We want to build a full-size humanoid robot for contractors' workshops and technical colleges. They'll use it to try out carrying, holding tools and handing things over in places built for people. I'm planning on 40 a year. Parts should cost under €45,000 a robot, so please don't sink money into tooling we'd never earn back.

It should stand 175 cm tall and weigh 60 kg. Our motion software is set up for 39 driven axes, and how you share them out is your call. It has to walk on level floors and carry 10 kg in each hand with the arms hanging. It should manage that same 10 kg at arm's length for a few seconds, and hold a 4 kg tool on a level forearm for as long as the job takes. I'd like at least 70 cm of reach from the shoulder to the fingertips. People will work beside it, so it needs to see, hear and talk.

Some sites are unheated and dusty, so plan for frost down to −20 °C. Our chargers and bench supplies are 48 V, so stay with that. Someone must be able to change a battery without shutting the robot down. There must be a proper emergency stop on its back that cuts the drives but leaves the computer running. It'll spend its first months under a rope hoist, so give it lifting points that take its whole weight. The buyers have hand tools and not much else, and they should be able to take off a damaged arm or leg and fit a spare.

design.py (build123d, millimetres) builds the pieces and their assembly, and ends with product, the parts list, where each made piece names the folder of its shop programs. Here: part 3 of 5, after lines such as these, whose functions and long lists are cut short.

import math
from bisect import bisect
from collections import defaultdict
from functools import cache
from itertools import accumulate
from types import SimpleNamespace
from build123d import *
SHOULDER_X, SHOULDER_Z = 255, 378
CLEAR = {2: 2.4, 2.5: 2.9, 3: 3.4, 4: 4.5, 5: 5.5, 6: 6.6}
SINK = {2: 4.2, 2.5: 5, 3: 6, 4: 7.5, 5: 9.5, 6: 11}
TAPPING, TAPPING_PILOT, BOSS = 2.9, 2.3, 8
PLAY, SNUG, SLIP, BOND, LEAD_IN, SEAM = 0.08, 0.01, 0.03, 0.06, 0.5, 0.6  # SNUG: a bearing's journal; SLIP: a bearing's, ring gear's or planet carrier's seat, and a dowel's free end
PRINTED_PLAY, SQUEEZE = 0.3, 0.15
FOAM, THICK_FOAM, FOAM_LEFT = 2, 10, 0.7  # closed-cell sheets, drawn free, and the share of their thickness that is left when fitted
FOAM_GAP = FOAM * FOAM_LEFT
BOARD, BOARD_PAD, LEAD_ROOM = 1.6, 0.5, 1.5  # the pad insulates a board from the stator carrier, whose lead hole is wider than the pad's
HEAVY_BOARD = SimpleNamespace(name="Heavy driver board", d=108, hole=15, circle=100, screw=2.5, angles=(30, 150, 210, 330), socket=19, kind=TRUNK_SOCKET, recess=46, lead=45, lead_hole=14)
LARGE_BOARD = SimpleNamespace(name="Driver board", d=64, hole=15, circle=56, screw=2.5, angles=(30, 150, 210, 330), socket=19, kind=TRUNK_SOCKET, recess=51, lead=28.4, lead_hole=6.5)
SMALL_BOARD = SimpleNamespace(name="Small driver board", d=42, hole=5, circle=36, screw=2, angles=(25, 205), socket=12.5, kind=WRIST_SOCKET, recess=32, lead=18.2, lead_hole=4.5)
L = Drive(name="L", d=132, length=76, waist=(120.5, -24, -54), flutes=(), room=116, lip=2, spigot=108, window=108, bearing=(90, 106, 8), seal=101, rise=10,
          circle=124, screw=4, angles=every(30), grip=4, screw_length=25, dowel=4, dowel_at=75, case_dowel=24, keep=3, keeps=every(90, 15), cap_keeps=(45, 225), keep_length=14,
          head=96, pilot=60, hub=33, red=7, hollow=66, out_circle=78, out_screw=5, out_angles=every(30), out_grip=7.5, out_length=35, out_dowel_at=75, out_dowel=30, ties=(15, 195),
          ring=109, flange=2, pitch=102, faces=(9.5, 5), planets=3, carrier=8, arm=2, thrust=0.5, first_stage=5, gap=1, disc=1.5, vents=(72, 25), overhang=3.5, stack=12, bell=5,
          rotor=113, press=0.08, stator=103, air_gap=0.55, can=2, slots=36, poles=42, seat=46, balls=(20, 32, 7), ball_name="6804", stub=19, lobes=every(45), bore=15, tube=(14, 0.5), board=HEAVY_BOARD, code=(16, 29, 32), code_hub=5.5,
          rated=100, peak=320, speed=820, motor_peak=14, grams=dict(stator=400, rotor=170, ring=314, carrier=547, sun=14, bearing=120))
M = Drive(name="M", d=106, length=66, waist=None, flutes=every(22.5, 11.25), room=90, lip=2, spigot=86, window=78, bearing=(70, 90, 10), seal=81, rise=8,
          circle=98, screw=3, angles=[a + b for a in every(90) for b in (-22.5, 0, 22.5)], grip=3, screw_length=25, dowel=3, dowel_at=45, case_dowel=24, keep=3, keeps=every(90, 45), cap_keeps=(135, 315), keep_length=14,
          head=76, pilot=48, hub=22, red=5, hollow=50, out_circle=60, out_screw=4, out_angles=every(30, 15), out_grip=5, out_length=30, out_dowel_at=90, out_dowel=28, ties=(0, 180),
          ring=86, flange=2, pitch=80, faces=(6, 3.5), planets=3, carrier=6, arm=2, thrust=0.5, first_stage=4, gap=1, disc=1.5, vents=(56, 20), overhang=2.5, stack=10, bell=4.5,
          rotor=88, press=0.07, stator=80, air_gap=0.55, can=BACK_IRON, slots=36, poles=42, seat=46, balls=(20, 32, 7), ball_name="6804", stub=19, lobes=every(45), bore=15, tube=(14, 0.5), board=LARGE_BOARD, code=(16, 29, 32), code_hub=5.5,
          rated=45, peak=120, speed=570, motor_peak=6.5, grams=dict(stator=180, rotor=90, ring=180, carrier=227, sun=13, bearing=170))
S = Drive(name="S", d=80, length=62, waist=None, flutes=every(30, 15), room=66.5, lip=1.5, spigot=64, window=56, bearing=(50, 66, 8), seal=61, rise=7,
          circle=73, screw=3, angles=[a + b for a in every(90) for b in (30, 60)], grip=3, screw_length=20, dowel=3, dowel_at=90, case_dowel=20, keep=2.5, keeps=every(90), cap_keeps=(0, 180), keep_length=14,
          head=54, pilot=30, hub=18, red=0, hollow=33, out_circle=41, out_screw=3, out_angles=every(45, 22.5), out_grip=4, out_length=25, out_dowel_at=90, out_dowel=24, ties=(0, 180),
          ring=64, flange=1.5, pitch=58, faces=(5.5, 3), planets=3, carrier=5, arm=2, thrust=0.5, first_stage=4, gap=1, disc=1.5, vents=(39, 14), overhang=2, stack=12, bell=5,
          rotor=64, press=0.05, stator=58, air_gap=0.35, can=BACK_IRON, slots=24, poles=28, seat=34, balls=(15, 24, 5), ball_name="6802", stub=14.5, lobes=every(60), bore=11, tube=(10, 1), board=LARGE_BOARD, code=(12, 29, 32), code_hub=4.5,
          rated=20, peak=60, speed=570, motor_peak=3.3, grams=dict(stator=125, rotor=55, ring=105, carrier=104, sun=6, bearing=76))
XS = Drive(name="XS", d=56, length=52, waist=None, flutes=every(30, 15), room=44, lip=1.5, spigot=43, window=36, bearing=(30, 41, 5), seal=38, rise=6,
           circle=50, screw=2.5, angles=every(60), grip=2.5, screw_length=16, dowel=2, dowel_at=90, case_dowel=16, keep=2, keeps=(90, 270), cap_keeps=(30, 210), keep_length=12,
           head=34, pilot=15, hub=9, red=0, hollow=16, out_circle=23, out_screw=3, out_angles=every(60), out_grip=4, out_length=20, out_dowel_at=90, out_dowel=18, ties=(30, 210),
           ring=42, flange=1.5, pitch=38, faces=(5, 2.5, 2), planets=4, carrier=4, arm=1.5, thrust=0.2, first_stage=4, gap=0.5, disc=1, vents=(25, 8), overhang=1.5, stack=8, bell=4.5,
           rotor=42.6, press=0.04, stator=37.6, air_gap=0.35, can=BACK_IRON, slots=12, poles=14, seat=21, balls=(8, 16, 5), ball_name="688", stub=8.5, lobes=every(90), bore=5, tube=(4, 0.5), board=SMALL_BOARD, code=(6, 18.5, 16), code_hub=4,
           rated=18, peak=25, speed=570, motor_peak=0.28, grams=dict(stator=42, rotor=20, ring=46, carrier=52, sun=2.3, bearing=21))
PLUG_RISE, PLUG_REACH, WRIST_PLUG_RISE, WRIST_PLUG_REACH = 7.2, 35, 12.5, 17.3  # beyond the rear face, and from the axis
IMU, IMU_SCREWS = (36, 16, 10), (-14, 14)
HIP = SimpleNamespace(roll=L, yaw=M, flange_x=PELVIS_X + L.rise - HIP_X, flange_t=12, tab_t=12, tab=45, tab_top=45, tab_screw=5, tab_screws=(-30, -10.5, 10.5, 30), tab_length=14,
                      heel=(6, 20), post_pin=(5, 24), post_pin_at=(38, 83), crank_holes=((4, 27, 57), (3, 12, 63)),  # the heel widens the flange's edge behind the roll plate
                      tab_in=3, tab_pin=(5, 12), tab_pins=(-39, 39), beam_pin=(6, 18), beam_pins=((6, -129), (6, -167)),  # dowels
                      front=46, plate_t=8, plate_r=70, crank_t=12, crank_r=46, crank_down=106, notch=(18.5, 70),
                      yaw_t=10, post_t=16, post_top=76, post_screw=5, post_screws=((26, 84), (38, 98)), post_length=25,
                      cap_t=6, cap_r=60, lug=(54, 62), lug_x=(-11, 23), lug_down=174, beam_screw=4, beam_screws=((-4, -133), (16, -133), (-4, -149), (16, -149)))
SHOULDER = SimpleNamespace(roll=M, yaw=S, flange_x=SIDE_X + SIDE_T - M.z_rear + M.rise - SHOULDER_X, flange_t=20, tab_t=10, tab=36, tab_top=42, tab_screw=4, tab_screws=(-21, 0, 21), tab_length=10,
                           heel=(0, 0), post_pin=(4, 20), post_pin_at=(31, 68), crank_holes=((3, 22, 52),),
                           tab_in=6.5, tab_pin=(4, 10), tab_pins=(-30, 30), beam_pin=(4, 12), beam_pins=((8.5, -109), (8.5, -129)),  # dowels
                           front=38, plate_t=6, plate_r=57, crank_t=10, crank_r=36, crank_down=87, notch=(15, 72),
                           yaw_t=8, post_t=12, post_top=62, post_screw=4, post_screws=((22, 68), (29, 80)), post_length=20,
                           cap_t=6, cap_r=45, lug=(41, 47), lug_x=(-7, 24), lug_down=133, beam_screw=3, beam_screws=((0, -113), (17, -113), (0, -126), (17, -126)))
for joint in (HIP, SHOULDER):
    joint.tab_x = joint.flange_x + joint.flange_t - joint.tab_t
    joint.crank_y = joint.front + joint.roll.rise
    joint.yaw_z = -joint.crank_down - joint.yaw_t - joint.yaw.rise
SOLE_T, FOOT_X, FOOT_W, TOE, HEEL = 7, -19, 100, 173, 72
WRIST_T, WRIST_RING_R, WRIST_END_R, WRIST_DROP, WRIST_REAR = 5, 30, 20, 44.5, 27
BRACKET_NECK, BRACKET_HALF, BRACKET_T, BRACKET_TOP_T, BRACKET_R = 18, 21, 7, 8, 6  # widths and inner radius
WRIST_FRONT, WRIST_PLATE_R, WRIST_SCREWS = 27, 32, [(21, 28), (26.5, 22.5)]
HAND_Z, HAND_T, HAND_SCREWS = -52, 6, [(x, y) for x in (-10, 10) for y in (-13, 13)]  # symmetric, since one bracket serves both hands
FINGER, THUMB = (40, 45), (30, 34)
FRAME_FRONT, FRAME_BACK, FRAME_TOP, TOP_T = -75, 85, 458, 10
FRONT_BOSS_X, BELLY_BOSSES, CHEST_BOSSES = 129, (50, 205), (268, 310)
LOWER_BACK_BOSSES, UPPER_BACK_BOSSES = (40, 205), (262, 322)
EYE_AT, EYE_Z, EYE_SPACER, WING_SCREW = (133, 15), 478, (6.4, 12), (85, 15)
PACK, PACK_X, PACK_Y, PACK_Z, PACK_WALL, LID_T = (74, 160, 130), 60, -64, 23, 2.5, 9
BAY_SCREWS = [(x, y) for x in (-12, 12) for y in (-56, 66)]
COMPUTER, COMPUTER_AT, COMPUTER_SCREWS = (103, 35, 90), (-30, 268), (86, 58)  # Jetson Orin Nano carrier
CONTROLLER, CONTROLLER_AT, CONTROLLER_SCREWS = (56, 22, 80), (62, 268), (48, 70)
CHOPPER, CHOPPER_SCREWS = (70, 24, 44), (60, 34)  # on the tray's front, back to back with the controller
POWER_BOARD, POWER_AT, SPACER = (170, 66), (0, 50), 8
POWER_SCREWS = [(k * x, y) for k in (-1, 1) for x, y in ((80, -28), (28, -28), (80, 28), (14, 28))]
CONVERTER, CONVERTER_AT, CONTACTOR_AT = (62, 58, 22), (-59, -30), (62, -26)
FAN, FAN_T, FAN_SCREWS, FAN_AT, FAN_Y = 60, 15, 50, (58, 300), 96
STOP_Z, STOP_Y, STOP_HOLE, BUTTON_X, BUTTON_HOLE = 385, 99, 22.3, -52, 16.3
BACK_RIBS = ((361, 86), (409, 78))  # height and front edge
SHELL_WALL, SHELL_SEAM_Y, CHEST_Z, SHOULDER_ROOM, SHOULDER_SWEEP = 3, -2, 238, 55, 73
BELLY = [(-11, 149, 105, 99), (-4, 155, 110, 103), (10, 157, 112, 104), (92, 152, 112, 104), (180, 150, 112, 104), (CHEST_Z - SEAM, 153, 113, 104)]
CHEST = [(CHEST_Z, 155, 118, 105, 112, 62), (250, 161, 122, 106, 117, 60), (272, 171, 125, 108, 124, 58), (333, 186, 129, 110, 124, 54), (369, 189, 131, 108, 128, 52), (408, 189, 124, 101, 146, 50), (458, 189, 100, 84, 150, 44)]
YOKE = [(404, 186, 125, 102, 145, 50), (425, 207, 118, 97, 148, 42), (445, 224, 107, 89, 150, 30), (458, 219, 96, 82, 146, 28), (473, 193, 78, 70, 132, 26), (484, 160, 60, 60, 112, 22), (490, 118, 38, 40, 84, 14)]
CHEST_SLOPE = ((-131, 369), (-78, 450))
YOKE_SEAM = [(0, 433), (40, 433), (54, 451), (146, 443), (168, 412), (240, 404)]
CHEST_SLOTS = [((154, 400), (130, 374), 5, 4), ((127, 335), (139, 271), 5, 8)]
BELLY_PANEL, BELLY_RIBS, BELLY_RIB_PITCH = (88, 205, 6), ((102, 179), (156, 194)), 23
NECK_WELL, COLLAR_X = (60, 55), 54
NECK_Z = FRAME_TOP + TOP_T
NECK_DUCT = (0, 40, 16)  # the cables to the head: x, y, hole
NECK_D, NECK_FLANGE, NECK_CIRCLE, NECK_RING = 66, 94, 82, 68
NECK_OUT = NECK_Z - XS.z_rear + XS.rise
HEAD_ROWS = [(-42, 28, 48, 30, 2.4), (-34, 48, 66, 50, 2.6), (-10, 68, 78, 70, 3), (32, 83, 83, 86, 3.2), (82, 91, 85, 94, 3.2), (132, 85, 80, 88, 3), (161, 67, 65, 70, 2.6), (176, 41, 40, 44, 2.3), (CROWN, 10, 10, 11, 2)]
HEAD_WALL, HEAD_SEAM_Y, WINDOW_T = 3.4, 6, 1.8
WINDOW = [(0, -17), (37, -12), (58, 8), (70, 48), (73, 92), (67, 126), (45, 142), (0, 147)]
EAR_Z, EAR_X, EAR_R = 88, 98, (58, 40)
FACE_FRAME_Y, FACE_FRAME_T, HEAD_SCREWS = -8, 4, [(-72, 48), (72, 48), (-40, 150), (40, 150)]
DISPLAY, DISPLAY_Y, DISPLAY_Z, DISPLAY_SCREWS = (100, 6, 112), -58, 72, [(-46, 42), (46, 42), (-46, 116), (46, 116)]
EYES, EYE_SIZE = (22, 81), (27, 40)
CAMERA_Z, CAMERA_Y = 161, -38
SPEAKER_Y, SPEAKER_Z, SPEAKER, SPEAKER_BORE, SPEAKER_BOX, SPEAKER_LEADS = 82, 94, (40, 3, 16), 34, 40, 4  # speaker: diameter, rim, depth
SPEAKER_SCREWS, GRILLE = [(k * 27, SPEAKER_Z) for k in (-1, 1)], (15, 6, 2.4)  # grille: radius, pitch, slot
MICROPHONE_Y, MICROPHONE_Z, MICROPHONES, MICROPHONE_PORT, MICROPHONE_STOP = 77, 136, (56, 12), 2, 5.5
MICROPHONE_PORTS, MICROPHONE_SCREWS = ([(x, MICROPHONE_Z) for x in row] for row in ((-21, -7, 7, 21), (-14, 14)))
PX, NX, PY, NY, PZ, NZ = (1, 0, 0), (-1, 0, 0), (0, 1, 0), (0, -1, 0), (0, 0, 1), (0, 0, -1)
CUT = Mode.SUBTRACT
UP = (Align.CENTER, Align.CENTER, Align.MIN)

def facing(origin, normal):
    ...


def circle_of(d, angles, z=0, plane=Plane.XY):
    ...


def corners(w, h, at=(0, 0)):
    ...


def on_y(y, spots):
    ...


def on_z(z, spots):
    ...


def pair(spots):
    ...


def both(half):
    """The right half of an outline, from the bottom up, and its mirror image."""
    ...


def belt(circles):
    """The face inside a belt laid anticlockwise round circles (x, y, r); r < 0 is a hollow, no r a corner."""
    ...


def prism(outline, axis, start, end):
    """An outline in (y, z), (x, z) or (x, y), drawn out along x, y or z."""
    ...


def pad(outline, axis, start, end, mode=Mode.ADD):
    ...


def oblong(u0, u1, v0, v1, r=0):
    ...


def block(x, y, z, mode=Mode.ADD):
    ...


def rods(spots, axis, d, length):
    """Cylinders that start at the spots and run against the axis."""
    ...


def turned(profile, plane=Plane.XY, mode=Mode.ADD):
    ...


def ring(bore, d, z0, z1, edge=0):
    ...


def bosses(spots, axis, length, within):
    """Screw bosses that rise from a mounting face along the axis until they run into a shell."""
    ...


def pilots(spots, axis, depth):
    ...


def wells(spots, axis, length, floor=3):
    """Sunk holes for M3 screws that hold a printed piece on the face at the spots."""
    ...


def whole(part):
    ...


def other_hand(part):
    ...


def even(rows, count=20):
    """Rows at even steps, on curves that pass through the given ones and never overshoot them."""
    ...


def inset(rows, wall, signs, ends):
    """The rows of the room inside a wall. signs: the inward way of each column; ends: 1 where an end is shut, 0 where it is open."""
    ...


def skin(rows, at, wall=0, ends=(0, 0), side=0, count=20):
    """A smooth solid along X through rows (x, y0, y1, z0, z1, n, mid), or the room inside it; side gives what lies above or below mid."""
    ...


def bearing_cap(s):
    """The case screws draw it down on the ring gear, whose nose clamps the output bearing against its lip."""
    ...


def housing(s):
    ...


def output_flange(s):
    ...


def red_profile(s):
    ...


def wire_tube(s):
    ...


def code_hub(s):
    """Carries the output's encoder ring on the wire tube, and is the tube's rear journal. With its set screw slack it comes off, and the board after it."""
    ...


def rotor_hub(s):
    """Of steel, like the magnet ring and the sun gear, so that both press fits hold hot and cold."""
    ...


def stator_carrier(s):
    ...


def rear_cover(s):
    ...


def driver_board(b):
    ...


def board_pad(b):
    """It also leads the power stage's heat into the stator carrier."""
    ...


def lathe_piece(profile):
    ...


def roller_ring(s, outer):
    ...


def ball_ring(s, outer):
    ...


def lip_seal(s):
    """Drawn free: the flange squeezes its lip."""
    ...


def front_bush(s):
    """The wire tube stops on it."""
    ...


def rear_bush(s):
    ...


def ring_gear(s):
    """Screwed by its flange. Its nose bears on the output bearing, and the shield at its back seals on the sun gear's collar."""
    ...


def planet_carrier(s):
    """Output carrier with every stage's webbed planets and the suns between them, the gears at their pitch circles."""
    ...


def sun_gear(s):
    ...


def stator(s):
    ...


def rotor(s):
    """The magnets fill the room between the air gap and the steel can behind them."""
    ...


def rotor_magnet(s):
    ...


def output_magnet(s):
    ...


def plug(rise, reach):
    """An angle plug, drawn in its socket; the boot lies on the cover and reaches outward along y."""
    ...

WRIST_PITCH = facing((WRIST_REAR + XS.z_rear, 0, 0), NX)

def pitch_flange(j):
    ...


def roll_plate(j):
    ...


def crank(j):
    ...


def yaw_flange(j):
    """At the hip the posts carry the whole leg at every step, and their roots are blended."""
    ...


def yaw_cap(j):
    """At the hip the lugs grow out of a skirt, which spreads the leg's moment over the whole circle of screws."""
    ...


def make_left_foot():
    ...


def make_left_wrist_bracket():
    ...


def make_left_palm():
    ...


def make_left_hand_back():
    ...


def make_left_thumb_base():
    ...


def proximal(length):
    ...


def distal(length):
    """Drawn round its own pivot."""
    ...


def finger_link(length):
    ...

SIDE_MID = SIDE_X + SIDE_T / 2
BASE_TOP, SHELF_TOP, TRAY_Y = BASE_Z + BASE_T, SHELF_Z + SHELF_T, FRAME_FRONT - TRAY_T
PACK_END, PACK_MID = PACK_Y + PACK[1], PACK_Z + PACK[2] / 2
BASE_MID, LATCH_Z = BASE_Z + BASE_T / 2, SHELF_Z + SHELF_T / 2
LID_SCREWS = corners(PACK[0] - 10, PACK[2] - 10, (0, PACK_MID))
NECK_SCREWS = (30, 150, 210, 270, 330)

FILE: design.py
PACK_PLUG, BAY_NOSE, PACK_PIN, PACK_PINS = (34, 14), (28, 9, 6), 4, (-9, 9)  # blind-mate pair: the bay's side, which the other pack keeps live, has sunk sockets
# The cell block touches only foam. Its front has a pocket for the plug and its leads.
CELL_X, CELL_Z = PACK[0] / 2 - PACK_WALL - FOAM_GAP, PACK[2] / 2 - PACK_WALL - THICK_FOAM * FOAM_LEFT
CELL_Y, CELL_POCKET = (PACK_Y + PACK_WALL + FOAM_GAP, PACK_END - FOAM_GAP), (44, 22, 20)
CELL_STRIP, CELL_STRIP_Z, CELL_PAD, CELL_PAD_Y = (50, 15), 41, (50, 40), 45  # the strips lie near the case's stiff corners; places from the block's middle


@cache
def make_battery_bay():
    w, _, h = PACK
    front, wall = PACK_Y - 0.4, PACK_Z - BASE_TOP
    with BuildPart() as part:
        pad(oblong(-PACK_X - w / 2 - 3, PACK_X + w / 2 + 3, BASE_TOP, PACK_Z + h + 3, 3), "y", front - 3, FRAME_BACK - 1)
        pad(oblong(-20, 20, PACK_Z, 200), "y", front - 3, FRAME_BACK, CUT)
        add(rods([(0, 0, PACK_Z)], PZ, 36, wall), mode=CUT)
        for k in (-1, 1):
            pad(oblong(k * (PACK_X - w / 2 - 0.4), k * (PACK_X + w / 2 + 0.4), PACK_Z, PACK_Z + h + 1, 4), "y", front + 0.4, FRAME_BACK, CUT)
            pad(plug_outline(PRINTED_PLAY, k * PACK_X), "y", front - 3, PACK_Y, CUT)
            pad(oblong(k * (PACK_X - 25), k * (PACK_X + 25), -44, 64, 12), "z", BASE_TOP, 200, CUT)
        pad(oblong(-44, 64, PACK_Z + 20, PACK_Z + h - 20, 14), "x", -120, 120, CUT)
        add(rods(on_z(PACK_Z, BAY_SCREWS), PZ, CLEAR[3] + 0.1, wall), mode=CUT)
    return part.part


def plug_outline(play=0, x=0):
    w, h = (size / 2 + play for size in PACK_PLUG)
    return oblong(x - w, x + w, PACK_MID - h, PACK_MID + h)


def bay_nose(play=0):
    w, h, length = BAY_NOSE
    return prism(oblong(-w / 2 - play, w / 2 + play, PACK_MID - h / 2 - play, PACK_MID + h / 2 + play, 2), "y", PACK_Y, PACK_Y + length + play)


@cache
def make_pack_case():
    w, _, h = PACK
    with BuildPart() as part:
        pad(oblong(-w / 2, w / 2, PACK_Z, PACK_Z + h, 5), "y", PACK_Y, PACK_END)
        chamfer(part.faces().sort_by(Axis.Y)[0].edges(), 1)
        pad(oblong(-w / 2 + PACK_WALL, w / 2 - PACK_WALL, PACK_Z + PACK_WALL, PACK_Z + h - PACK_WALL, 2.5), "y", PACK_Y + PACK_WALL, PACK_END, CUT)
        chamfer(part.faces().sort_by(Axis.Y)[-1].inner_wires()[0].edges(), 0.8)  # leads the foam in
        add(rods(on_y(PACK_END, LID_SCREWS), PY, BOSS, PACK[1] - PACK_WALL))
        pilots(on_y(PACK_END, LID_SCREWS), PY, 12)
        pad(plug_outline(PRINTED_PLAY), "y", PACK_Y, PACK_Y + PACK_WALL, CUT)
    return part.part


@cache
def make_pack_lid():
    w, _, h = PACK
    with BuildPart() as part:
        pad(oblong(-w / 2, w / 2, PACK_Z, PACK_Z + h, 5), "y", PACK_END, PACK_END + LID_T)
        pad(oblong(-9, 9, PACK_Z + h - 10, LATCH_Z + 8, 5), "y", PACK_END, PACK_END + LID_T)
        add(rods([(0, PACK_END, LATCH_Z)], PY, 12, PACK_END - FRAME_BACK))
        pad(oblong(-27, 27, PACK_Z + 20, PACK_Z + h - 22, 8), "y", PACK_END + 2.5, PACK_END + LID_T, CUT)
        pad(oblong(-30, 30, PACK_Z + h - 34, PACK_Z + h - 20), "y", PACK_END + LID_T - 2.5, PACK_END + LID_T)  # finger grip
        add(rods([(0, PACK_END + LID_T, LATCH_Z)], PY, CLEAR[4], 30), mode=CUT)
        wells(on_y(PACK_END, LID_SCREWS), PY, LID_T)
    return part.part


@cache
def make_cell_block():
    w, h, depth = CELL_POCKET
    with BuildPart() as part:
        pad(oblong(-CELL_X, CELL_X, PACK_MID - CELL_Z, PACK_MID + CELL_Z, 6), "y", *CELL_Y)
        pad(oblong(-w / 2, w / 2, PACK_MID - h / 2, PACK_MID + h / 2), "y", CELL_Y[0], CELL_Y[0] + depth, CUT)
    return part.part


def foam_pad(size, thick):
    with BuildPart() as part:
        pad(oblong(-size[0] / 2, size[0] / 2, -size[1] / 2, size[1] / 2, 2), "z", 0, thick)
    return part.part


@cache
def make_cell_strip():
    return foam_pad(CELL_STRIP, FOAM)


@cache
def make_cell_pad():
    return foam_pad(CELL_PAD, THICK_FOAM)


@cache
def make_pack_plug():
    with BuildPart() as part:
        pad(plug_outline(), "y", PACK_Y, PACK_Y + PACK_WALL)
        pad(oblong(-20, 20, PACK_MID - 10, PACK_MID + 10), "y", PACK_Y + PACK_WALL, PACK_Y + PACK_WALL + 6)
        add(bay_nose(PRINTED_PLAY), mode=CUT)
        add(rods([(x, PACK_Y + 0.5, PACK_MID) for x in PACK_PINS], NY, PACK_PIN, BAY_NOSE[2]))
    return part.part


@cache
def make_bay_socket():
    with BuildPart() as part:
        pad(plug_outline(), "y", PACK_Y - 3.4, PACK_Y)
        pad(oblong(-20, 20, PACK_MID - 10, PACK_MID + 10), "y", PACK_Y - 7, PACK_Y - 3.4)
        add(bay_nose())
        add(rods([(x, PACK_Y, PACK_MID) for x in PACK_PINS], NY, PACK_PIN, BAY_NOSE[2]), mode=CUT)
    return part.part


@cache
def make_thumb_screw():
    return lathe_piece([(0, -25), (2, -25, 0.5), (2, 0), (4, 0), (4, 6), (8, 6, 0.5), (8, 9.5, 0.5), (0, 9.5)])


def module(size, screws, fins):
    """A bought electronic unit on its four feet, which stand on y = 0."""
    w, t, h = size
    feet = on_y(0, corners(*screws))
    with BuildPart() as part:
        add(rods(feet, NY, 6, 6))
        block((-w / 2, w / 2), (6, t - 12 * fins), (-h / 2, h / 2))
        for k in range(-5, 6) if fins else ():
            block((5 * k - 1, 5 * k + 1), (t - 12, t), (-22, 22))
        add(rods(feet, NY, 3, 7), mode=CUT)
    return part.part


@cache
def make_converter():
    w, d, h = CONVERTER
    with BuildPart() as part:
        block((-w / 2, w / 2), (-d / 2, d / 2), (0, h))
        block((-w / 2 - 8, w / 2 + 8), (-8, 8), (0, 3))
        for k in range(-4, 5):
            block((-w, w), (6 * k - 1.5, 6 * k + 1.5), (h - 6, h), CUT)
        add(rods([(k * (w / 2 + 4), 0, 3) for k in (-1, 1)], PZ, CLEAR[3], 3), mode=CUT)
    return part.part


@cache
def make_contactor():
    with BuildPart() as part:
        pad([(-27, 0, 5), (0, 0, 20), (27, 0, 5), (0, 0, 20)], "z", 0, 3)
        turned([(0, 3), (20, 3), (20, 44, 2), (0, 44)])
        add(rods([(k * 9, 0, 50) for k in (-1, 1)], PZ, 8, 6))
        add(rods([(k * 27, 0, 3) for k in (-1, 1)], PZ, CLEAR[3], 3), mode=CUT)
    return part.part


@cache
def make_power_board():
    w, d = POWER_BOARD
    with BuildPart() as part:
        pad(oblong(-w / 2, w / 2, -d / 2, d / 2), "z", 0, BOARD)
        add(rods(on_z(BOARD, POWER_SCREWS), PZ, 3.2, BOARD), mode=CUT)
    return part.part


@cache
def make_spacer():
    return lathe_piece(ring(3.2, 6, 0, SPACER))


@cache
def make_fan():
    with BuildPart() as part:
        pad(oblong(-FAN / 2, FAN / 2, -FAN / 2, FAN / 2, 4), "z", 0, FAN_T)
        turned(ring(24, FAN - 3, 0, FAN_T), mode=CUT)
        with Locations((0, 0, FAN_T / 2)), PolarLocations(20, 7):
            Box(18, 13, 1, rotation=(40, 0, 0))
        add(rods(on_z(FAN_T, corners(FAN_SCREWS, FAN_SCREWS)), PZ, CLEAR[3], FAN_T), mode=CUT)
    return part.part


@cache
def make_stop_button():
    """IEC 60947-5-1, for a 22.3 hole."""
    return lathe_piece([(0, -38), (10.5, -38), (10.5, -14), (11, -14), (11, 0), (14.5, 0), (14.5, 5), (9, 5), (9, 14), (20, 14), (20, 20), (14, 25), (0, 27)])


@cache
def make_stop_button_nut():
    return lathe_piece(ring(22, 29, -5, 0, 0.5))


@cache
def make_power_button():
    """For a 16.3 hole."""
    return lathe_piece([(0, -26), (7.5, -26), (7.5, -12), (8, -12), (8, 0), (9, 0), (9, 2, 0.6), (6, 2), (6, 2.5), (0, 2.5)])


@cache
def make_power_button_nut():
    return lathe_piece(ring(16, 21, -3, 0, 0.5))


@cache
def make_eye_spacer():
    return lathe_piece(ring(*EYE_SPACER, 0, EYE_Z - NECK_Z))


@cache
def make_imu():
    w, d, h = IMU
    with BuildPart() as part:
        block((-w / 2, w / 2), (-d / 2, d / 2), (-4, 0))
        block((-10, 10), (-d / 2, d / 2), (-h, 0))
        add(rods([(x, 0, 0) for x in IMU_SCREWS], PZ, CLEAR[3], 4), mode=CUT)
    return part.part


@cache
def make_lifting_eye():
    """The form of DIN 580 M6, with a long shank."""
    with BuildPart() as part:
        turned([(0, -20), (3, -20, 0.7), (3, 0), (8.5, 0), (8.5, 3), (5, 7), (0, 7)])
        with Locations((0, 0, 17)):
            Torus(11, 3, rotation=(90, 0, 0))
    return part.part


# ================================================================ torso shells
UPRIGHT = Plane((0, 0, 0), x_dir=PZ, z_dir=NY)  # rows run up, and their top is the front


def belly_skin(side, wall=0):
    return skin([(z, -w, w, -back, front, 4.5, -SHELL_SEAM_Y + side * SEAM / 2) for z, w, front, back in BELLY], UPRIGHT, wall, side=side)


def belly_panel(grow):
    half, top, depth = BELLY_PANEL
    front = -BELLY[2][2]
    return Solid.make_loft([Plane.XZ.offset(-y) * belt(oblong(-half + less, half - less, -60, top - less, 14)).outer_wire() for y, less in ((front - 3, -4 - grow), (front + depth + grow, 11 - grow))], True) \
        .split(Plane((0, front + depth + grow, 135), z_dir=(0, -1, 0.04)), Keep.TOP)


def front_spots(heights):
    return on_y(TRAY_Y, pair([(FRONT_BOSS_X, z) for z in heights]))


def back_spots(heights):
    return on_y(FRAME_BACK, pair([(SIDE_MID, z) for z in heights]))


@cache
def make_belly():
    (x0, z0), (x1, z1) = BELLY_RIBS
    with BuildPart() as part:
        add(belly_skin(1))
        add(belly_panel(0), mode=CUT)
        add(belly_skin(1, SHELL_WALL + 0.6) - belly_panel(SHELL_WALL), mode=CUT)
        below = belly_skin(1, 2)
        for k, step in ((k, step) for k in (-1, 1) for step in range(3)):
            drop = step * BELLY_RIB_PITCH
            add(prism([(k * (x0 + 3 * step), z0 - drop, 3), (k * x1, z1 - drop, 5)], "y", -130, -42) - below, mode=CUT)
        bosses(front_spots(BELLY_BOSSES), NY, 40, belly_skin(1, 1.5))
        pilots(front_spots(BELLY_BOSSES), PY, 11)
    return whole(part.part)


@cache
def make_lower_back():
    w, _, h = PACK
    with BuildPart() as part:
        add(belly_skin(-1))
        add(belly_skin(-1, SHELL_WALL), mode=CUT)
        bosses(back_spots(LOWER_BACK_BOSSES), PY, 30, belly_skin(-1, 1.5))
        wells(back_spots(LOWER_BACK_BOSSES), PY, 30)
        for x in (-PACK_X, PACK_X):
            pad(oblong(x - w / 2 - 1, x + w / 2 + 1, PACK_Z - 1, PACK_Z + h + 1, 6), "y", 80, 120, CUT)
            pad(oblong(x - 10, x + 10, PACK_Z + h - 10, LATCH_Z + 9, 6), "y", 80, 120, CUT)
    return whole(part.part)


def faceted_skin(rows, wall, shut):
    """The chest or the yoke: flat in front, with a bevel to each flank and the slope above the crease."""
    if wall:
        rows = inset(rows, wall, (-1, -1, -1, -0.4, -0.4), (0, shut))
    wires = []
    for z, half, front, back, facet, flank in even(rows, 16):
        outline = Face(Wire.make_polygon([(x, y, z) for x, y in both([(facet, -front), (half, -flank), (half, flank), (facet, back)])]))
        wires.append(outline.fillet_2d(22 - wall, outline.vertices()).outer_wire())
    (y0, z0), (y1, z1) = CHEST_SLOPE
    slope = Plane((0, y0, z0), z_dir=(0, z1 - z0, y0 - y1))
    return Solid.make_loft(wires).split(slope.offset(wall), Keep.TOP)


def below_seam(rise):
    return prism(both([(YOKE_SEAM[-1][0], 200), *((x, z + rise) for x, z in reversed(YOKE_SEAM[1:]))]), "y", -150, 150)


@cache
def chest_shell():
    with BuildPart() as part:
        add(faceted_skin(CHEST, 0, 0))
        add(faceted_skin(CHEST, SHELL_WALL, 0), mode=CUT)
        add(below_seam(-1), mode=Mode.INTERSECT)
        add(rods([(200, 0, SHOULDER_Z)], PX, 2 * SHOULDER_ROOM, 400), mode=CUT)
    return part.part


@cache
def make_chest():
    with BuildPart() as part:
        add(chest_shell().split(Plane.XZ.offset(-SHELL_SEAM_Y + SEAM / 2), Keep.TOP))
        bosses(front_spots(CHEST_BOSSES), NY, 60, faceted_skin(CHEST, 1.5, 0))
        pilots(front_spots(CHEST_BOSSES), PY, 11)
        for k in (-1, 1):
            for (x0, z0), (x1, z1), w0, w1 in CHEST_SLOTS:  # air inlets
                pad([(k * x0, z0, w0 / 2), (k * x1, z1, w1 / 2)], "y", -140, -86, CUT)
    return whole(part.part)


def fan_spots(y):
    return on_y(y, [p for k in (-1, 1) for p in corners(FAN_SCREWS, FAN_SCREWS, (k * FAN_AT[0], FAN_AT[1]))[::3]])


@cache
def make_upper_back():
    within = faceted_skin(CHEST, 1.5, 0)
    with BuildPart() as part:
        add(chest_shell().split(Plane.XZ.offset(-SHELL_SEAM_Y - SEAM / 2), Keep.BOTTOM))
        bosses(back_spots(UPPER_BACK_BOSSES), PY, 40, within)
        wells(back_spots(UPPER_BACK_BOSSES), PY, 40)
        bosses(fan_spots(FAN_Y), PY, 30, within)
        pilots(fan_spots(FAN_Y), NY, 9)
        for k, row in ((k, row) for k in (-1, 1) for row in range(-3, 4)):
            half, z = math.sqrt(27 ** 2 - (7 * row) ** 2) - 3, FAN_AT[1] + 7 * row
            pad([(k * FAN_AT[0] - half, z, 2), (k * FAN_AT[0] + half, z, 2)], "y", FAN_Y, 130, CUT)
        (low, _), (high, _) = BACK_RIBS
        add(prism(oblong(BUTTON_X - 16, 26, low, high), "y", STOP_Y - SHELL_WALL - 1, 130) & within)
        for z, y in BACK_RIBS:  # they take a blow on the stop button to the frame
            add(prism(oblong(-SIDE_MID, SIDE_MID, z - 2, z + 2), "y", y, 130) & within)
        for k in (-1, 1):
            add(prism([(FRAME_BACK + 1, UPPER_BACK_BOSSES[1] + 4), (130, UPPER_BACK_BOSSES[1] + 4), (130, high + 2), (FRAME_BACK + 1, high + 2)], "x", k * SIDE_MID - 2, k * SIDE_MID + 2) & within)
        for x, d, hole in ((0, 42, STOP_HOLE), (BUTTON_X, 24, BUTTON_HOLE)):
            add(rods([(x, STOP_Y, STOP_Z)], NY, d, 20) + rods([(x, 80, STOP_Z)], NY, hole, 40), mode=CUT)
    return whole(part.part)


def neck_well(grow):
    x, y = NECK_WELL
    return Solid.make_loft([Pos(0, 0, z) * belt(oblong(-x - more, x + more, -120, y + more, 16)).outer_wire() for z, more in ((NECK_Z + SHELL_WALL - grow, grow - 6), (500, grow + 8))], True)


@cache
def yoke_shell():
    with BuildPart() as part:
        add(faceted_skin(YOKE, 0, 1))
        add(neck_well(0), mode=CUT)
        add(faceted_skin(YOKE, SHELL_WALL, 1) - neck_well(SHELL_WALL), mode=CUT)
        add(below_seam(1), mode=CUT)
    return part.part


@cache
def make_collar():
    with BuildPart() as part:
        add(yoke_shell())
        block((-COLLAR_X, COLLAR_X), (-150, 150), (400, 500), Mode.INTERSECT)
        add(rods([(0, 0, 500)], PZ, XS.d + 3, 40) + rods([(*NECK_DUCT[:2], 500)], PZ, NECK_DUCT[2], 40) + rods(circle_of(NECK_CIRCLE, NECK_SCREWS, 500), PZ, CLEAR[3] + 0.1, 40), mode=CUT)
    return whole(part.part)


@cache
def make_left_yoke():
    eye, screw = (*EYE_AT, NECK_Z), (*WING_SCREW, NECK_Z)
    with BuildPart() as part:
        add(yoke_shell())
        block((COLLAR_X + 0.3, 250), (-150, 150), (400, 500), Mode.INTERSECT)
        add(rods([(250, 0, SHOULDER_Z)], PX, 2 * SHOULDER_SWEEP, 250 - CHEST[-1][1]) + rods([(250, 0, SHOULDER_Z)], PX, 2 * SHOULDER_ROOM, 120), mode=CUT)
        within = faceted_skin(YOKE, 1.5, 1)
        add(rods([eye], NZ, 25, 40)[0] & within)
        bosses([screw], PZ, 40, within)
        wells([screw], PZ, 40)
        add(rods([eye], NZ, EYE_SPACER[1] + 2 * PRINTED_PLAY, 40) + rods([(*EYE_AT, EYE_Z - PRINTED_PLAY)], NZ, 19, 40), mode=CUT)
        add(rods([(EYE_AT[0], EYE_AT[1], EYE_Z + 6)], NZ, 30, 40), mode=CUT)
    return whole(part.part)


# ================================================================ neck and head
NECK_FOOT = NECK_Z + SHELL_WALL
NECK_RING_Z = (-WRIST_DROP - 5.5, -WRIST_DROP + 7)
NECK_RING_SCREWS = [((0, k * BRACKET_HALF, 3 - WRIST_DROP), (0, k, 0)) for k in (-1, 1)]
HEAD_BRACKET = Plane((WRIST_PITCH.origin.X + WRIST_FRONT, 0, 0), x_dir=PY, z_dir=NZ)


def head_bracket_spots(z):
    return [HEAD_BRACKET.from_local_coords((x, y, -z)) for x, y in HAND_SCREWS]


@cache
def make_neck_sleeve():
    r, top = NECK_D / 2, NECK_OUT - 6.5
    with BuildPart() as part:
        turned([(r - 3, NECK_FOOT), (NECK_FLANGE / 2, NECK_FOOT), (NECK_FLANGE / 2, NECK_FOOT + 3, 0.8), (r, NECK_FOOT + 3, 1.5), (r, top, 0.6), (r - 3, top)])
        add(rods(circle_of(NECK_CIRCLE, NECK_SCREWS, NECK_FOOT + 3), PZ, CLEAR[3] + 0.1, 3), mode=CUT)
        pad([(0, NECK_DUCT[1], NECK_DUCT[2] / 2), (0, 60, NECK_DUCT[2] / 2)], "z", NECK_FOOT, NECK_FOOT + 5, CUT)
    return part.part


def head_skin(wall=0):
    return skin([(z, -w, w, -back, front, n, 0) for z, w, front, back, n in HEAD_ROWS], UPRIGHT, wall, (1, 1), count=28)


def window_prism(less):
    scale_x, scale_z, middle = 1 - less / 73, 1 - less / 82, (WINDOW[0][1] + WINDOW[-1][1]) / 2
    edge = Edge.make_spline([(x * scale_x, middle + (z - middle) * scale_z) for x, z in both(WINDOW)], periodic=True)
    return prism(Face(Wire([edge])), "y", -100, -30)


def ear(k, less):
    return facing((0, 4, EAR_Z), (k, 0, 0)) * Solid.revolve(Plane.XZ * belt([(0, 60), (EAR_R[0] + 8 - less, 60), (EAR_R[1] - 12, EAR_X - 24, 24 - less), (0, EAR_X - less)]), 360, Axis.Z)


@cache
def head_shell():
    with BuildPart() as part:
        add([head_skin(), ear(-1, 0), ear(1, 0)])
        add([head_skin(HEAD_WALL), ear(-1, 3), ear(1, 3)], mode=CUT)
        pad([(0, -17, 38), (0, 26, 38)], "z", -60, -12, CUT)  # room for the neck to nod
    return part.part


@cache
def make_face_shell():
    y = FACE_FRAME_Y - FACE_FRAME_T
    with BuildPart() as part:
        add(head_shell().split(Plane.XZ.offset(-HEAD_SEAM_Y + SEAM / 2), Keep.TOP))
        add(window_prism(0) - head_skin(WINDOW_T), mode=CUT)
        add(window_prism(4), mode=CUT)
        within = head_skin(1.5)
        for x, z in HEAD_SCREWS:
            add(prism([(x, z, 4.5), (x * 1.4, z + 20 * (z > 100), 4.5)], "y", y - 16, y) & within)
        pilots(on_y(y, HEAD_SCREWS), PY, 11)
        add(rods([(0, -30, CAMERA_Z)], PY, 7.5, 60), mode=CUT)
    return whole(part.part)


def speaker_outline(v=0):
    left, right = ((x, v, 5) for x, _ in SPEAKER_SCREWS)
    rim = (0, v, SPEAKER[0] / 2 + 3)
    return [left, rim, right, rim]


def microphone_outline(v=0):
    w, h = MICROPHONES
    return oblong(-w / 2, w / 2, v - h / 2, v + h / 2, 2)


@cache
def make_skull():
    with BuildPart() as part:
        add(head_shell().split(Plane.XZ.offset(-HEAD_SEAM_Y - SEAM / 2), Keep.BOTTOM))
        bosses(on_y(FACE_FRAME_Y, HEAD_SCREWS), PY, 100, head_skin(1.5))
        wells(on_y(FACE_FRAME_Y, HEAD_SCREWS), PY, 100)
        within, (reach, pitch, slot), stop = head_skin(1.5), GRILLE, MICROPHONE_Y - FOAM_GAP
        add((prism(speaker_outline(SPEAKER_Z), "y", SPEAKER_Y, 110) - rods([(0, 110, SPEAKER_Z)], PY, SPEAKER_BORE, 40)) & within)
        pilots(on_y(SPEAKER_Y, SPEAKER_SCREWS), NY, 7.2)
        for row in range(-2, 3):
            half = round(math.sqrt(reach ** 2 - (pitch * row) ** 2))
            pad([(k * half, SPEAKER_Z + pitch * row, slot / 2) for k in (-1, 1)], "y", SPEAKER_Y, 110, CUT)
        add(prism(microphone_outline(MICROPHONE_Z), "y", MICROPHONE_Y, 110) & within)
        add(rods(on_y(stop, MICROPHONE_SCREWS), NY, MICROPHONE_STOP, FOAM_GAP))
        pilots(on_y(stop, MICROPHONE_SCREWS), NY, 8.6)
        add(rods(on_y(MICROPHONE_Y, MICROPHONE_PORTS), NY, MICROPHONE_PORT, 30), mode=CUT)
    return whole(part.part)


@cache
def make_face_window():
    """Both faces are polished and clear-coated, so that the display shows sharp through it."""
    with BuildPart() as part:
        add(head_skin())
        add(window_prism(0.25), mode=Mode.INTERSECT)
        add(head_skin(WINDOW_T), mode=CUT)
    return whole(part.part)

@cache
def make_head_frame():
    """A ribbed plate on a beam, which is screwed to a hand bracket"""
    y0, y1, seat = FACE_FRAME_Y - FACE_FRAME_T, FACE_FRAME_Y, -HAND_Z
    with BuildPart() as part:
        pad(both([(35, seat - 3, -3), (44, 40, 6), (66, 44, 8), (72, 50, 5), (66, 120, 10), (40, 151, 6), (8, 166, 5)]), "y", y0, y1)
        pad(both([(30, -20, 2), (64, y0 - 2, 2), (64, 0, 2), (24, 14, 2)]), "z", seat, seat + 18)
        for k in (-1, 1):
            pad([(y1, seat + 18), (12, seat + 18), (2, 143), (y1, 143)], "x", *sorted((k * 29, k * 39)))
        block((-38, 26), (-30, 30), (0, seat), CUT)
        pilots(head_bracket_spots(seat), NZ, 11)
        add(rods(on_y(y0, DISPLAY_SCREWS), PY, BOSS + 2, y0 - DISPLAY_Y - DISPLAY[1]))
        wells(on_y(DISPLAY_Y + DISPLAY[1], DISPLAY_SCREWS), PY, 60)
        block((-9, 9), (CAMERA_Y, y0), (CAMERA_Z - 8, CAMERA_Z + 6))
        add(rods([(0, y1, CAMERA_Z)], PY, 6, 40) + rods(on_y(y1, HEAD_SCREWS), PY, CLEAR[3] + 0.1, FACE_FRAME_T) + rods([(0, y1, SPEAKER_Z)], PY, 36, FACE_FRAME_T), mode=CUT)
    return whole(part.part)


@cache
def make_neck_ring():
    r, (z0, z1) = NECK_RING / 2, NECK_RING_Z
    with BuildPart() as part:
        turned([(r - 3, z0), (r, z0, 0.6), (r, z1, 1.5), (r - 3, z1)])
        for (x, y, z), way in NECK_RING_SCREWS:
            block((-4.5, 4.5), (y, way[1] * (r - 1)), (z - 3.5, z + 3))
            back = tuple(-Vector(way))
            add(rods([(x, y, z)], back, CLEAR[2.5], 20) + rods([(x, way[1] * (r - 3), z)], back, SINK[2.5], 5), mode=CUT)
        block((WRIST_REAR - 8, 50), (-BRACKET_NECK - 2, BRACKET_NECK + 2), (-WRIST_DROP - 0.3, 0), CUT)
    return whole(part.part)


@cache
def make_display():
    w, t, h = DISPLAY
    spots = on_y(DISPLAY_Y + t, DISPLAY_SCREWS)
    with BuildPart() as part:
        pad(oblong(-w / 2, w / 2, DISPLAY_Z - h / 2, DISPLAY_Z + h / 2, 10), "y", DISPLAY_Y, DISPLAY_Y + t)
        add(rods(spots, PY, 3, 5.5), mode=CUT)
    return part.part


@cache
def make_eye_light():
    w, h = EYE_SIZE
    with BuildPart() as part:
        pad([(0, (w - h) / 2, w / 2), (0, (h - w) / 2, w / 2)], "y", -18, 0)
    return part.part


@cache
def make_camera():
    with BuildPart() as part:
        block((-7, 7), (-4, 0), (-6, 6))
        add(rods([(0, -4, 0)], PY, 6.4, 21))
    return part.part


@cache
def make_speaker():
    d, rim, depth = SPEAKER
    return lathe_piece([(0, rim), (SPEAKER_BORE / 2, 0), (d / 2, 0), (d / 2, rim), (SPEAKER_BORE / 2, rim), (11, 9), (11, depth), (0, depth)])


@cache
def make_speaker_gasket():
    return lathe_piece(ring(SPEAKER_BORE, SPEAKER[0], 0, FOAM))


@cache
def make_speaker_box():
    """It presses the speaker's rim on its gasket, and shuts the sound of the cone's back off from the microphones."""
    seat, bore, shoulder = SPEAKER[0] / 2 + PRINTED_PLAY, SPEAKER_BORE / 2 + 1, FOAM_GAP + SPEAKER[1]
    with BuildPart() as part:
        pad(speaker_outline(), "z", 0, 3)
        turned([(0, 0), (seat + 2, 0), (seat + 2, shoulder + 2), (bore + 2, shoulder + 5), (bore + 2, SPEAKER_BOX, 1), (0, SPEAKER_BOX)])
        turned([(0, 0), (seat, 0), (seat, shoulder), (bore, shoulder), (bore, SPEAKER_BOX - 2), (0, SPEAKER_BOX - 2)], mode=CUT)
        add(rods([(x, 0, 3) for x, _ in SPEAKER_SCREWS], PZ, CLEAR[3] + 0.1, 3), mode=CUT)
        add(rods([(k * SPEAKER_LEADS, 0, SPEAKER_BOX) for k in (-1, 1)], PZ, 1.8, 2), mode=CUT)  # sealed round the leads with silicone
    return part.part


@cache
def make_microphones():
    """Each microphone hears through its own hole in the board."""
    with BuildPart() as part:
        pad(microphone_outline(), "z", 0, BOARD)
        add(rods([(x, 0, BOARD) for x, _ in MICROPHONE_SCREWS], PZ, CLEAR[3], BOARD) + rods([(x, 0, BOARD) for x, _ in MICROPHONE_PORTS], PZ, 0.8, BOARD), mode=CUT)
        with Locations([(x, 0, BOARD) for x, _ in MICROPHONE_PORTS]):
            Box(3, 4, 1, align=UP)
    return part.part


@cache
def make_microphone_gasket():
    with BuildPart() as part:
        pad(microphone_outline(), "z", 0, FOAM)
        for spots, d in ((MICROPHONE_PORTS, MICROPHONE_PORT + 0.5), (MICROPHONE_SCREWS, MICROPHONE_STOP + 1)):
            add(rods([(x, 0, FOAM) for x, _ in spots], PZ, d, FOAM), mode=CUT)
    return part.part


# ================================================================ the pieces that come in several sizes or in both hands
@cache
def make_rotor_hub_l():
    return rotor_hub(L)


@cache
def make_rotor_l():
    return rotor(L)


@cache
def make_stator_carrier_l():
    return stator_carrier(L)


@cache
def make_bearing_6804_outer():
    return ball_ring(L, True)


@cache
def make_bearing_6804_inner():
    return ball_ring(L, False)


@cache
def make_stator_l():
    return stator(L)


@cache
def make_rotor_encoder_ring_l():
    return rotor_magnet(L)


@cache
def make_bearing_cap_l():
    return bearing_cap(L)


@cache
def make_housing_l():
    return housing(L)


@cache
def make_cross_roller_outer_l():
    return roller_ring(L, True)


@cache
def make_cross_roller_inner_l():
    return roller_ring(L, False)


@cache
def make_lip_seal_l():
    return lip_seal(L)


@cache
def make_output_flange_l():
    return output_flange(L)


@cache
def make_ring_gear_l():
    return ring_gear(L)


@cache
def make_planet_carrier_l():
    return planet_carrier(L)


@cache
def make_sun_gear_l():
    return sun_gear(L)


@cache
def make_wire_tube_l():
    return wire_tube(L)


@cache
def make_driver_board():
    return driver_board(LARGE_BOARD)


@cache
def make_driver_board_pad():
    return board_pad(LARGE_BOARD)


@cache
def make_heavy_driver_board():
    return driver_board(HEAVY_BOARD)


@cache
def make_heavy_driver_board_pad():
    return board_pad(HEAVY_BOARD)


@cache
def make_encoder_hub_14():
    return code_hub(L)


@cache
def make_output_encoder_ring_l():
    return output_magnet(L)


@cache
def make_rear_cover_l():
    return rear_cover(L)


@cache
def make_rear_bush_14():
    return rear_bush(L)


@cache
def make_front_bush_14():
    return front_bush(L)


@cache
def make_trunk_plug():
    return plug(PLUG_RISE, PLUG_REACH - LARGE_BOARD.socket)


@cache
def make_centre_ring_l():
    return lathe_piece(red_profile(L))


@cache
def make_hip_flange():
    return pitch_flange(HIP)


@cache
def make_hip_roll_plate():
    return roll_plate(HIP)


@cache
def make_hip_crank():
    return crank(HIP)


@cache
def make_rotor_hub_m():
    return rotor_hub(M)


@cache
def make_rotor_m():
    return rotor(M)


@cache
def make_stator_carrier_m():
    return stator_carrier(M)


@cache
def make_stator_m():
    return stator(M)


@cache
def make_rotor_encoder_ring_m():
    return rotor_magnet(M)


@cache
def make_bearing_cap_m():
    return bearing_cap(M)


@cache
def make_housing_m():
    return housing(M)


@cache
def make_cross_roller_outer_m():
    return roller_ring(M, True)


@cache
def make_cross_roller_inner_m():
    return roller_ring(M, False)


@cache
def make_lip_seal_m():
    return lip_seal(M)


@cache
def make_output_flange_m():
    return output_flange(M)


@cache
def make_ring_gear_m():
    return ring_gear(M)


@cache
def make_planet_carrier_m():
    return planet_carrier(M)


@cache
def make_sun_gear_m():
    return sun_gear(M)


@cache
def make_wire_tube_m():
    return wire_tube(M)


@cache
def make_output_encoder_ring_m():
    return output_magnet(M)


@cache
def make_rear_cover_m():
    return rear_cover(M)


@cache
def make_centre_ring_m():
    return lathe_piece(red_profile(M))


@cache
def make_hip_yaw_cap():
    return yaw_cap(HIP)


@cache
def make_hip_yaw_flange():
    return yaw_flange(HIP)


@cache
def make_right_foot():
    return other_hand(make_left_foot())


@cache
def make_shoulder_flange():
    return pitch_flange(SHOULDER)


@cache
def make_shoulder_roll_plate():
    return roll_plate(SHOULDER)


@cache
def make_shoulder_crank():
    return crank(SHOULDER)


@cache
def make_rotor_hub_s():
    return rotor_hub(S)


@cache
def make_rotor_s():
    return rotor(S)


@cache
def make_stator_carrier_s():
    return stator_carrier(S)


@cache
def make_bearing_6802_outer():
    return ball_ring(S, True)


@cache
def make_bearing_6802_inner():
    return ball_ring(S, False)


@cache
def make_stator_s():
    return stator(S)


@cache
def make_rotor_encoder_ring_s():
    return rotor_magnet(S)


@cache
def make_bearing_cap_s():
    return bearing_cap(S)


@cache
def make_housing_s():
    return housing(S)


@cache
def make_cross_roller_outer_s():
    return roller_ring(S, True)


@cache
def make_cross_roller_inner_s():
    return roller_ring(S, False)


@cache
def make_lip_seal_s():
    return lip_seal(S)


@cache
def make_output_flange_s():
    return output_flange(S)


@cache
def make_ring_gear_s():
    return ring_gear(S)


@cache
def make_planet_carrier_s():
    return planet_carrier(S)


@cache
def make_sun_gear_s():
    return sun_gear(S)


@cache
def make_wire_tube_s():
    return wire_tube(S)


@cache
def make_encoder_hub_10():
    return code_hub(S)


@cache
def make_output_encoder_ring_s():
    return output_magnet(S)


@cache
def make_rear_cover_s():
    return rear_cover(S)


@cache
def make_rear_bush_10():
    return rear_bush(S)


@cache
def make_front_bush_10():
    return front_bush(S)


@cache
def make_shoulder_yaw_cap():
    return yaw_cap(SHOULDER)


@cache
def make_shoulder_yaw_flange():
    return yaw_flange(SHOULDER)


@cache
def make_rotor_hub_xs():
    return rotor_hub(XS)


@cache
def make_rotor_xs():
    return rotor(XS)


@cache
def make_stator_carrier_xs():
    return stator_carrier(XS)


@cache
def make_bearing_688_outer():
    return ball_ring(XS, True)


@cache
def make_bearing_688_inner():
    return ball_ring(XS, False)


@cache
def make_stator_xs():
    return stator(XS)


@cache
def make_rotor_encoder_ring_xs():
    return rotor_magnet(XS)


@cache
def make_bearing_cap_xs():
    return bearing_cap(XS)


@cache
def make_housing_xs():
    return housing(XS)


@cache
def make_cross_roller_outer_xs():
    return roller_ring(XS, True)


@cache
def make_cross_roller_inner_xs():
    return roller_ring(XS, False)


@cache
def make_lip_seal_xs():
    return lip_seal(XS)


@cache
def make_output_flange_xs():
    return output_flange(XS)


@cache
def make_ring_gear_xs():
    return ring_gear(XS)


@cache
def make_planet_carrier_xs():
    return planet_carrier(XS)


@cache
def make_sun_gear_xs():
    return sun_gear(XS)


@cache
def make_wire_tube_xs():
    return wire_tube(XS)


@cache
def make_small_driver_board():
    return driver_board(SMALL_BOARD)


@cache
def make_small_driver_board_pad():
    return board_pad(SMALL_BOARD)


@cache
def make_encoder_hub_4():
    return code_hub(XS)


@cache
def make_rear_bush_4():
    return rear_bush(XS)


@cache
def make_output_encoder_ring_xs():
    return output_magnet(XS)


@cache
def make_rear_cover_xs():
    return rear_cover(XS)


@cache
def make_wrist_plug():
    return plug(WRIST_PLUG_RISE, WRIST_PLUG_REACH - SMALL_BOARD.socket)


@cache
def make_finger_link():
    return finger_link(FINGER[0])


@cache
def make_finger_tip():
    return distal(FINGER[1])


@cache
def make_finger_phalanx():
    return proximal(FINGER[0])


@cache
def make_thumb_link():
    return finger_link(THUMB[0])


@cache
def make_thumb_tip():
    return distal(THUMB[1])


@cache
def make_thumb_phalanx():
    return proximal(THUMB[0])


@cache
def make_right_wrist_bracket():
    return other_hand(make_left_wrist_bracket())


@cache
def make_right_palm():
    return other_hand(make_left_palm())


@cache
def make_right_thumb_base():
    return other_hand(make_left_thumb_base())


@cache
def make_right_hand_back():
    return other_hand(make_left_hand_back())


@cache
def make_brake_chopper():
    return module(CHOPPER, CHOPPER_SCREWS, True)


@cache
def make_computer():
    return module(COMPUTER, COMPUTER_SCREWS, True)


@cache
def make_motion_controller():
    return module(CONTROLLER, CONTROLLER_SCREWS, False)


@cache
def make_right_yoke():
    return other_hand(make_left_yoke())


# ================================================================ putting it together
places, bodies = defaultdict(list), defaultdict(list)
joints, joins, couples, loops, drives, order, cables, tools = [], [], [], [], [], [], [], []
MIDDLE = {"Sole": FOOT_X, "Torso side": SIDE_MID}  # x of the plane that these are symmetric about


class Link:
    """A body and its frame. A right limb is placed as the mirror image of the left one: side is -1."""

    def __init__(self, body, frame, side=1, prefix=""):
        self.body, self.frame, self.side, self.prefix = body, frame, side, prefix

    def way(self, v, at=None):
        x, y, z = (self.frame * (at or Location()) * Pos(v)).position - (self.frame * (at or Location())).position
        return [round(self.side * x, 6), round(y, 6), round(z, 6)]

    def point(self, p):
        x, y, z = (self.frame * Pos(p)).position
        return [round(self.side * x, 4), round(y, 4), round(z, 4)]

    def place(self, at=None, flip="y"):
        """flip: the axis across which the piece is its own mirror image, or is mirrored for the right side."""
        at = at.location if isinstance(at, Plane) else at or Location()
        x, z = (Vector(self.way(v, at)) * (self.side if flip == name else 1) for v, name in ((PX, "x"), (PZ, "z")))
        return Plane(self.point(at.position), x, z).location

    def unit(self, at, body=None, flip="y"):
        """The frame of a drive or a digit, which is the same on both sides."""
        return Link(body or self.body, self.place(at, flip))

    def moved(self, at, body=None):
        return Link(self.prefix + body if body else self.body, self.frame * at, self.side, self.prefix)

    def add(self, piece, at=None, flip="y"):
        if piece.startswith("Left ") and self.side < 0:
            piece, flip = "Right " + piece[5:], "x"
        middle = Pos(MIDDLE.get(piece, 0), 0, 0)
        places[piece].append(self.place(middle if piece in MIDDLE else at, flip) * middle.inverse())
        bodies[self.body].append(f"{piece}-{len(places[piece])}")
        return bodies[self.body][-1]

    def step(self, steps, copies, way, travel):
        steps.append({"put": copies, **({"from": self.way(way), "travel": travel} if steps else {})})

    def put(self, steps, piece, way=PZ, travel=30, at=None, flip="y"):
        copy = self.add(piece, at, flip)
        self.step(steps, [copy], way, travel)
        return copy

    def each(self, steps, piece, spots, axis, travel):
        copies = [self.add(piece, Plane(p, z_dir=axis)) for p in spots]
        self.step(steps, copies, axis, travel)
        return copies

    def screws(self, steps, m, length, spots, axis, deep=0):
        return self.each(steps, screw_name(m, length), spots, axis, length + 1 + deep)

    def take(self, steps, group, way=PZ, travel=30):
        self.step(steps, ["@" + group], way, travel)

    def hinge(self, name, moves, at, axis, span=None):
        joints.append({"name": name, "type": "hinge", "on": self.body, "moves": moves, "at": self.point(at), "axis": [self.side * v for v in self.way(axis)], **({"range": list(span)} if span else {})})

    def spot(self, p, way):
        return [self.body, self.point(p), self.way(tuple(Vector(way).normalized()))]


def screw_name(m, length):
    return f"Tapping screw {length}" if m == TAPPING else f"Screw M{m}x{length}"


def group(name, steps):
    order.append({"group": name, "steps": steps})
    return name
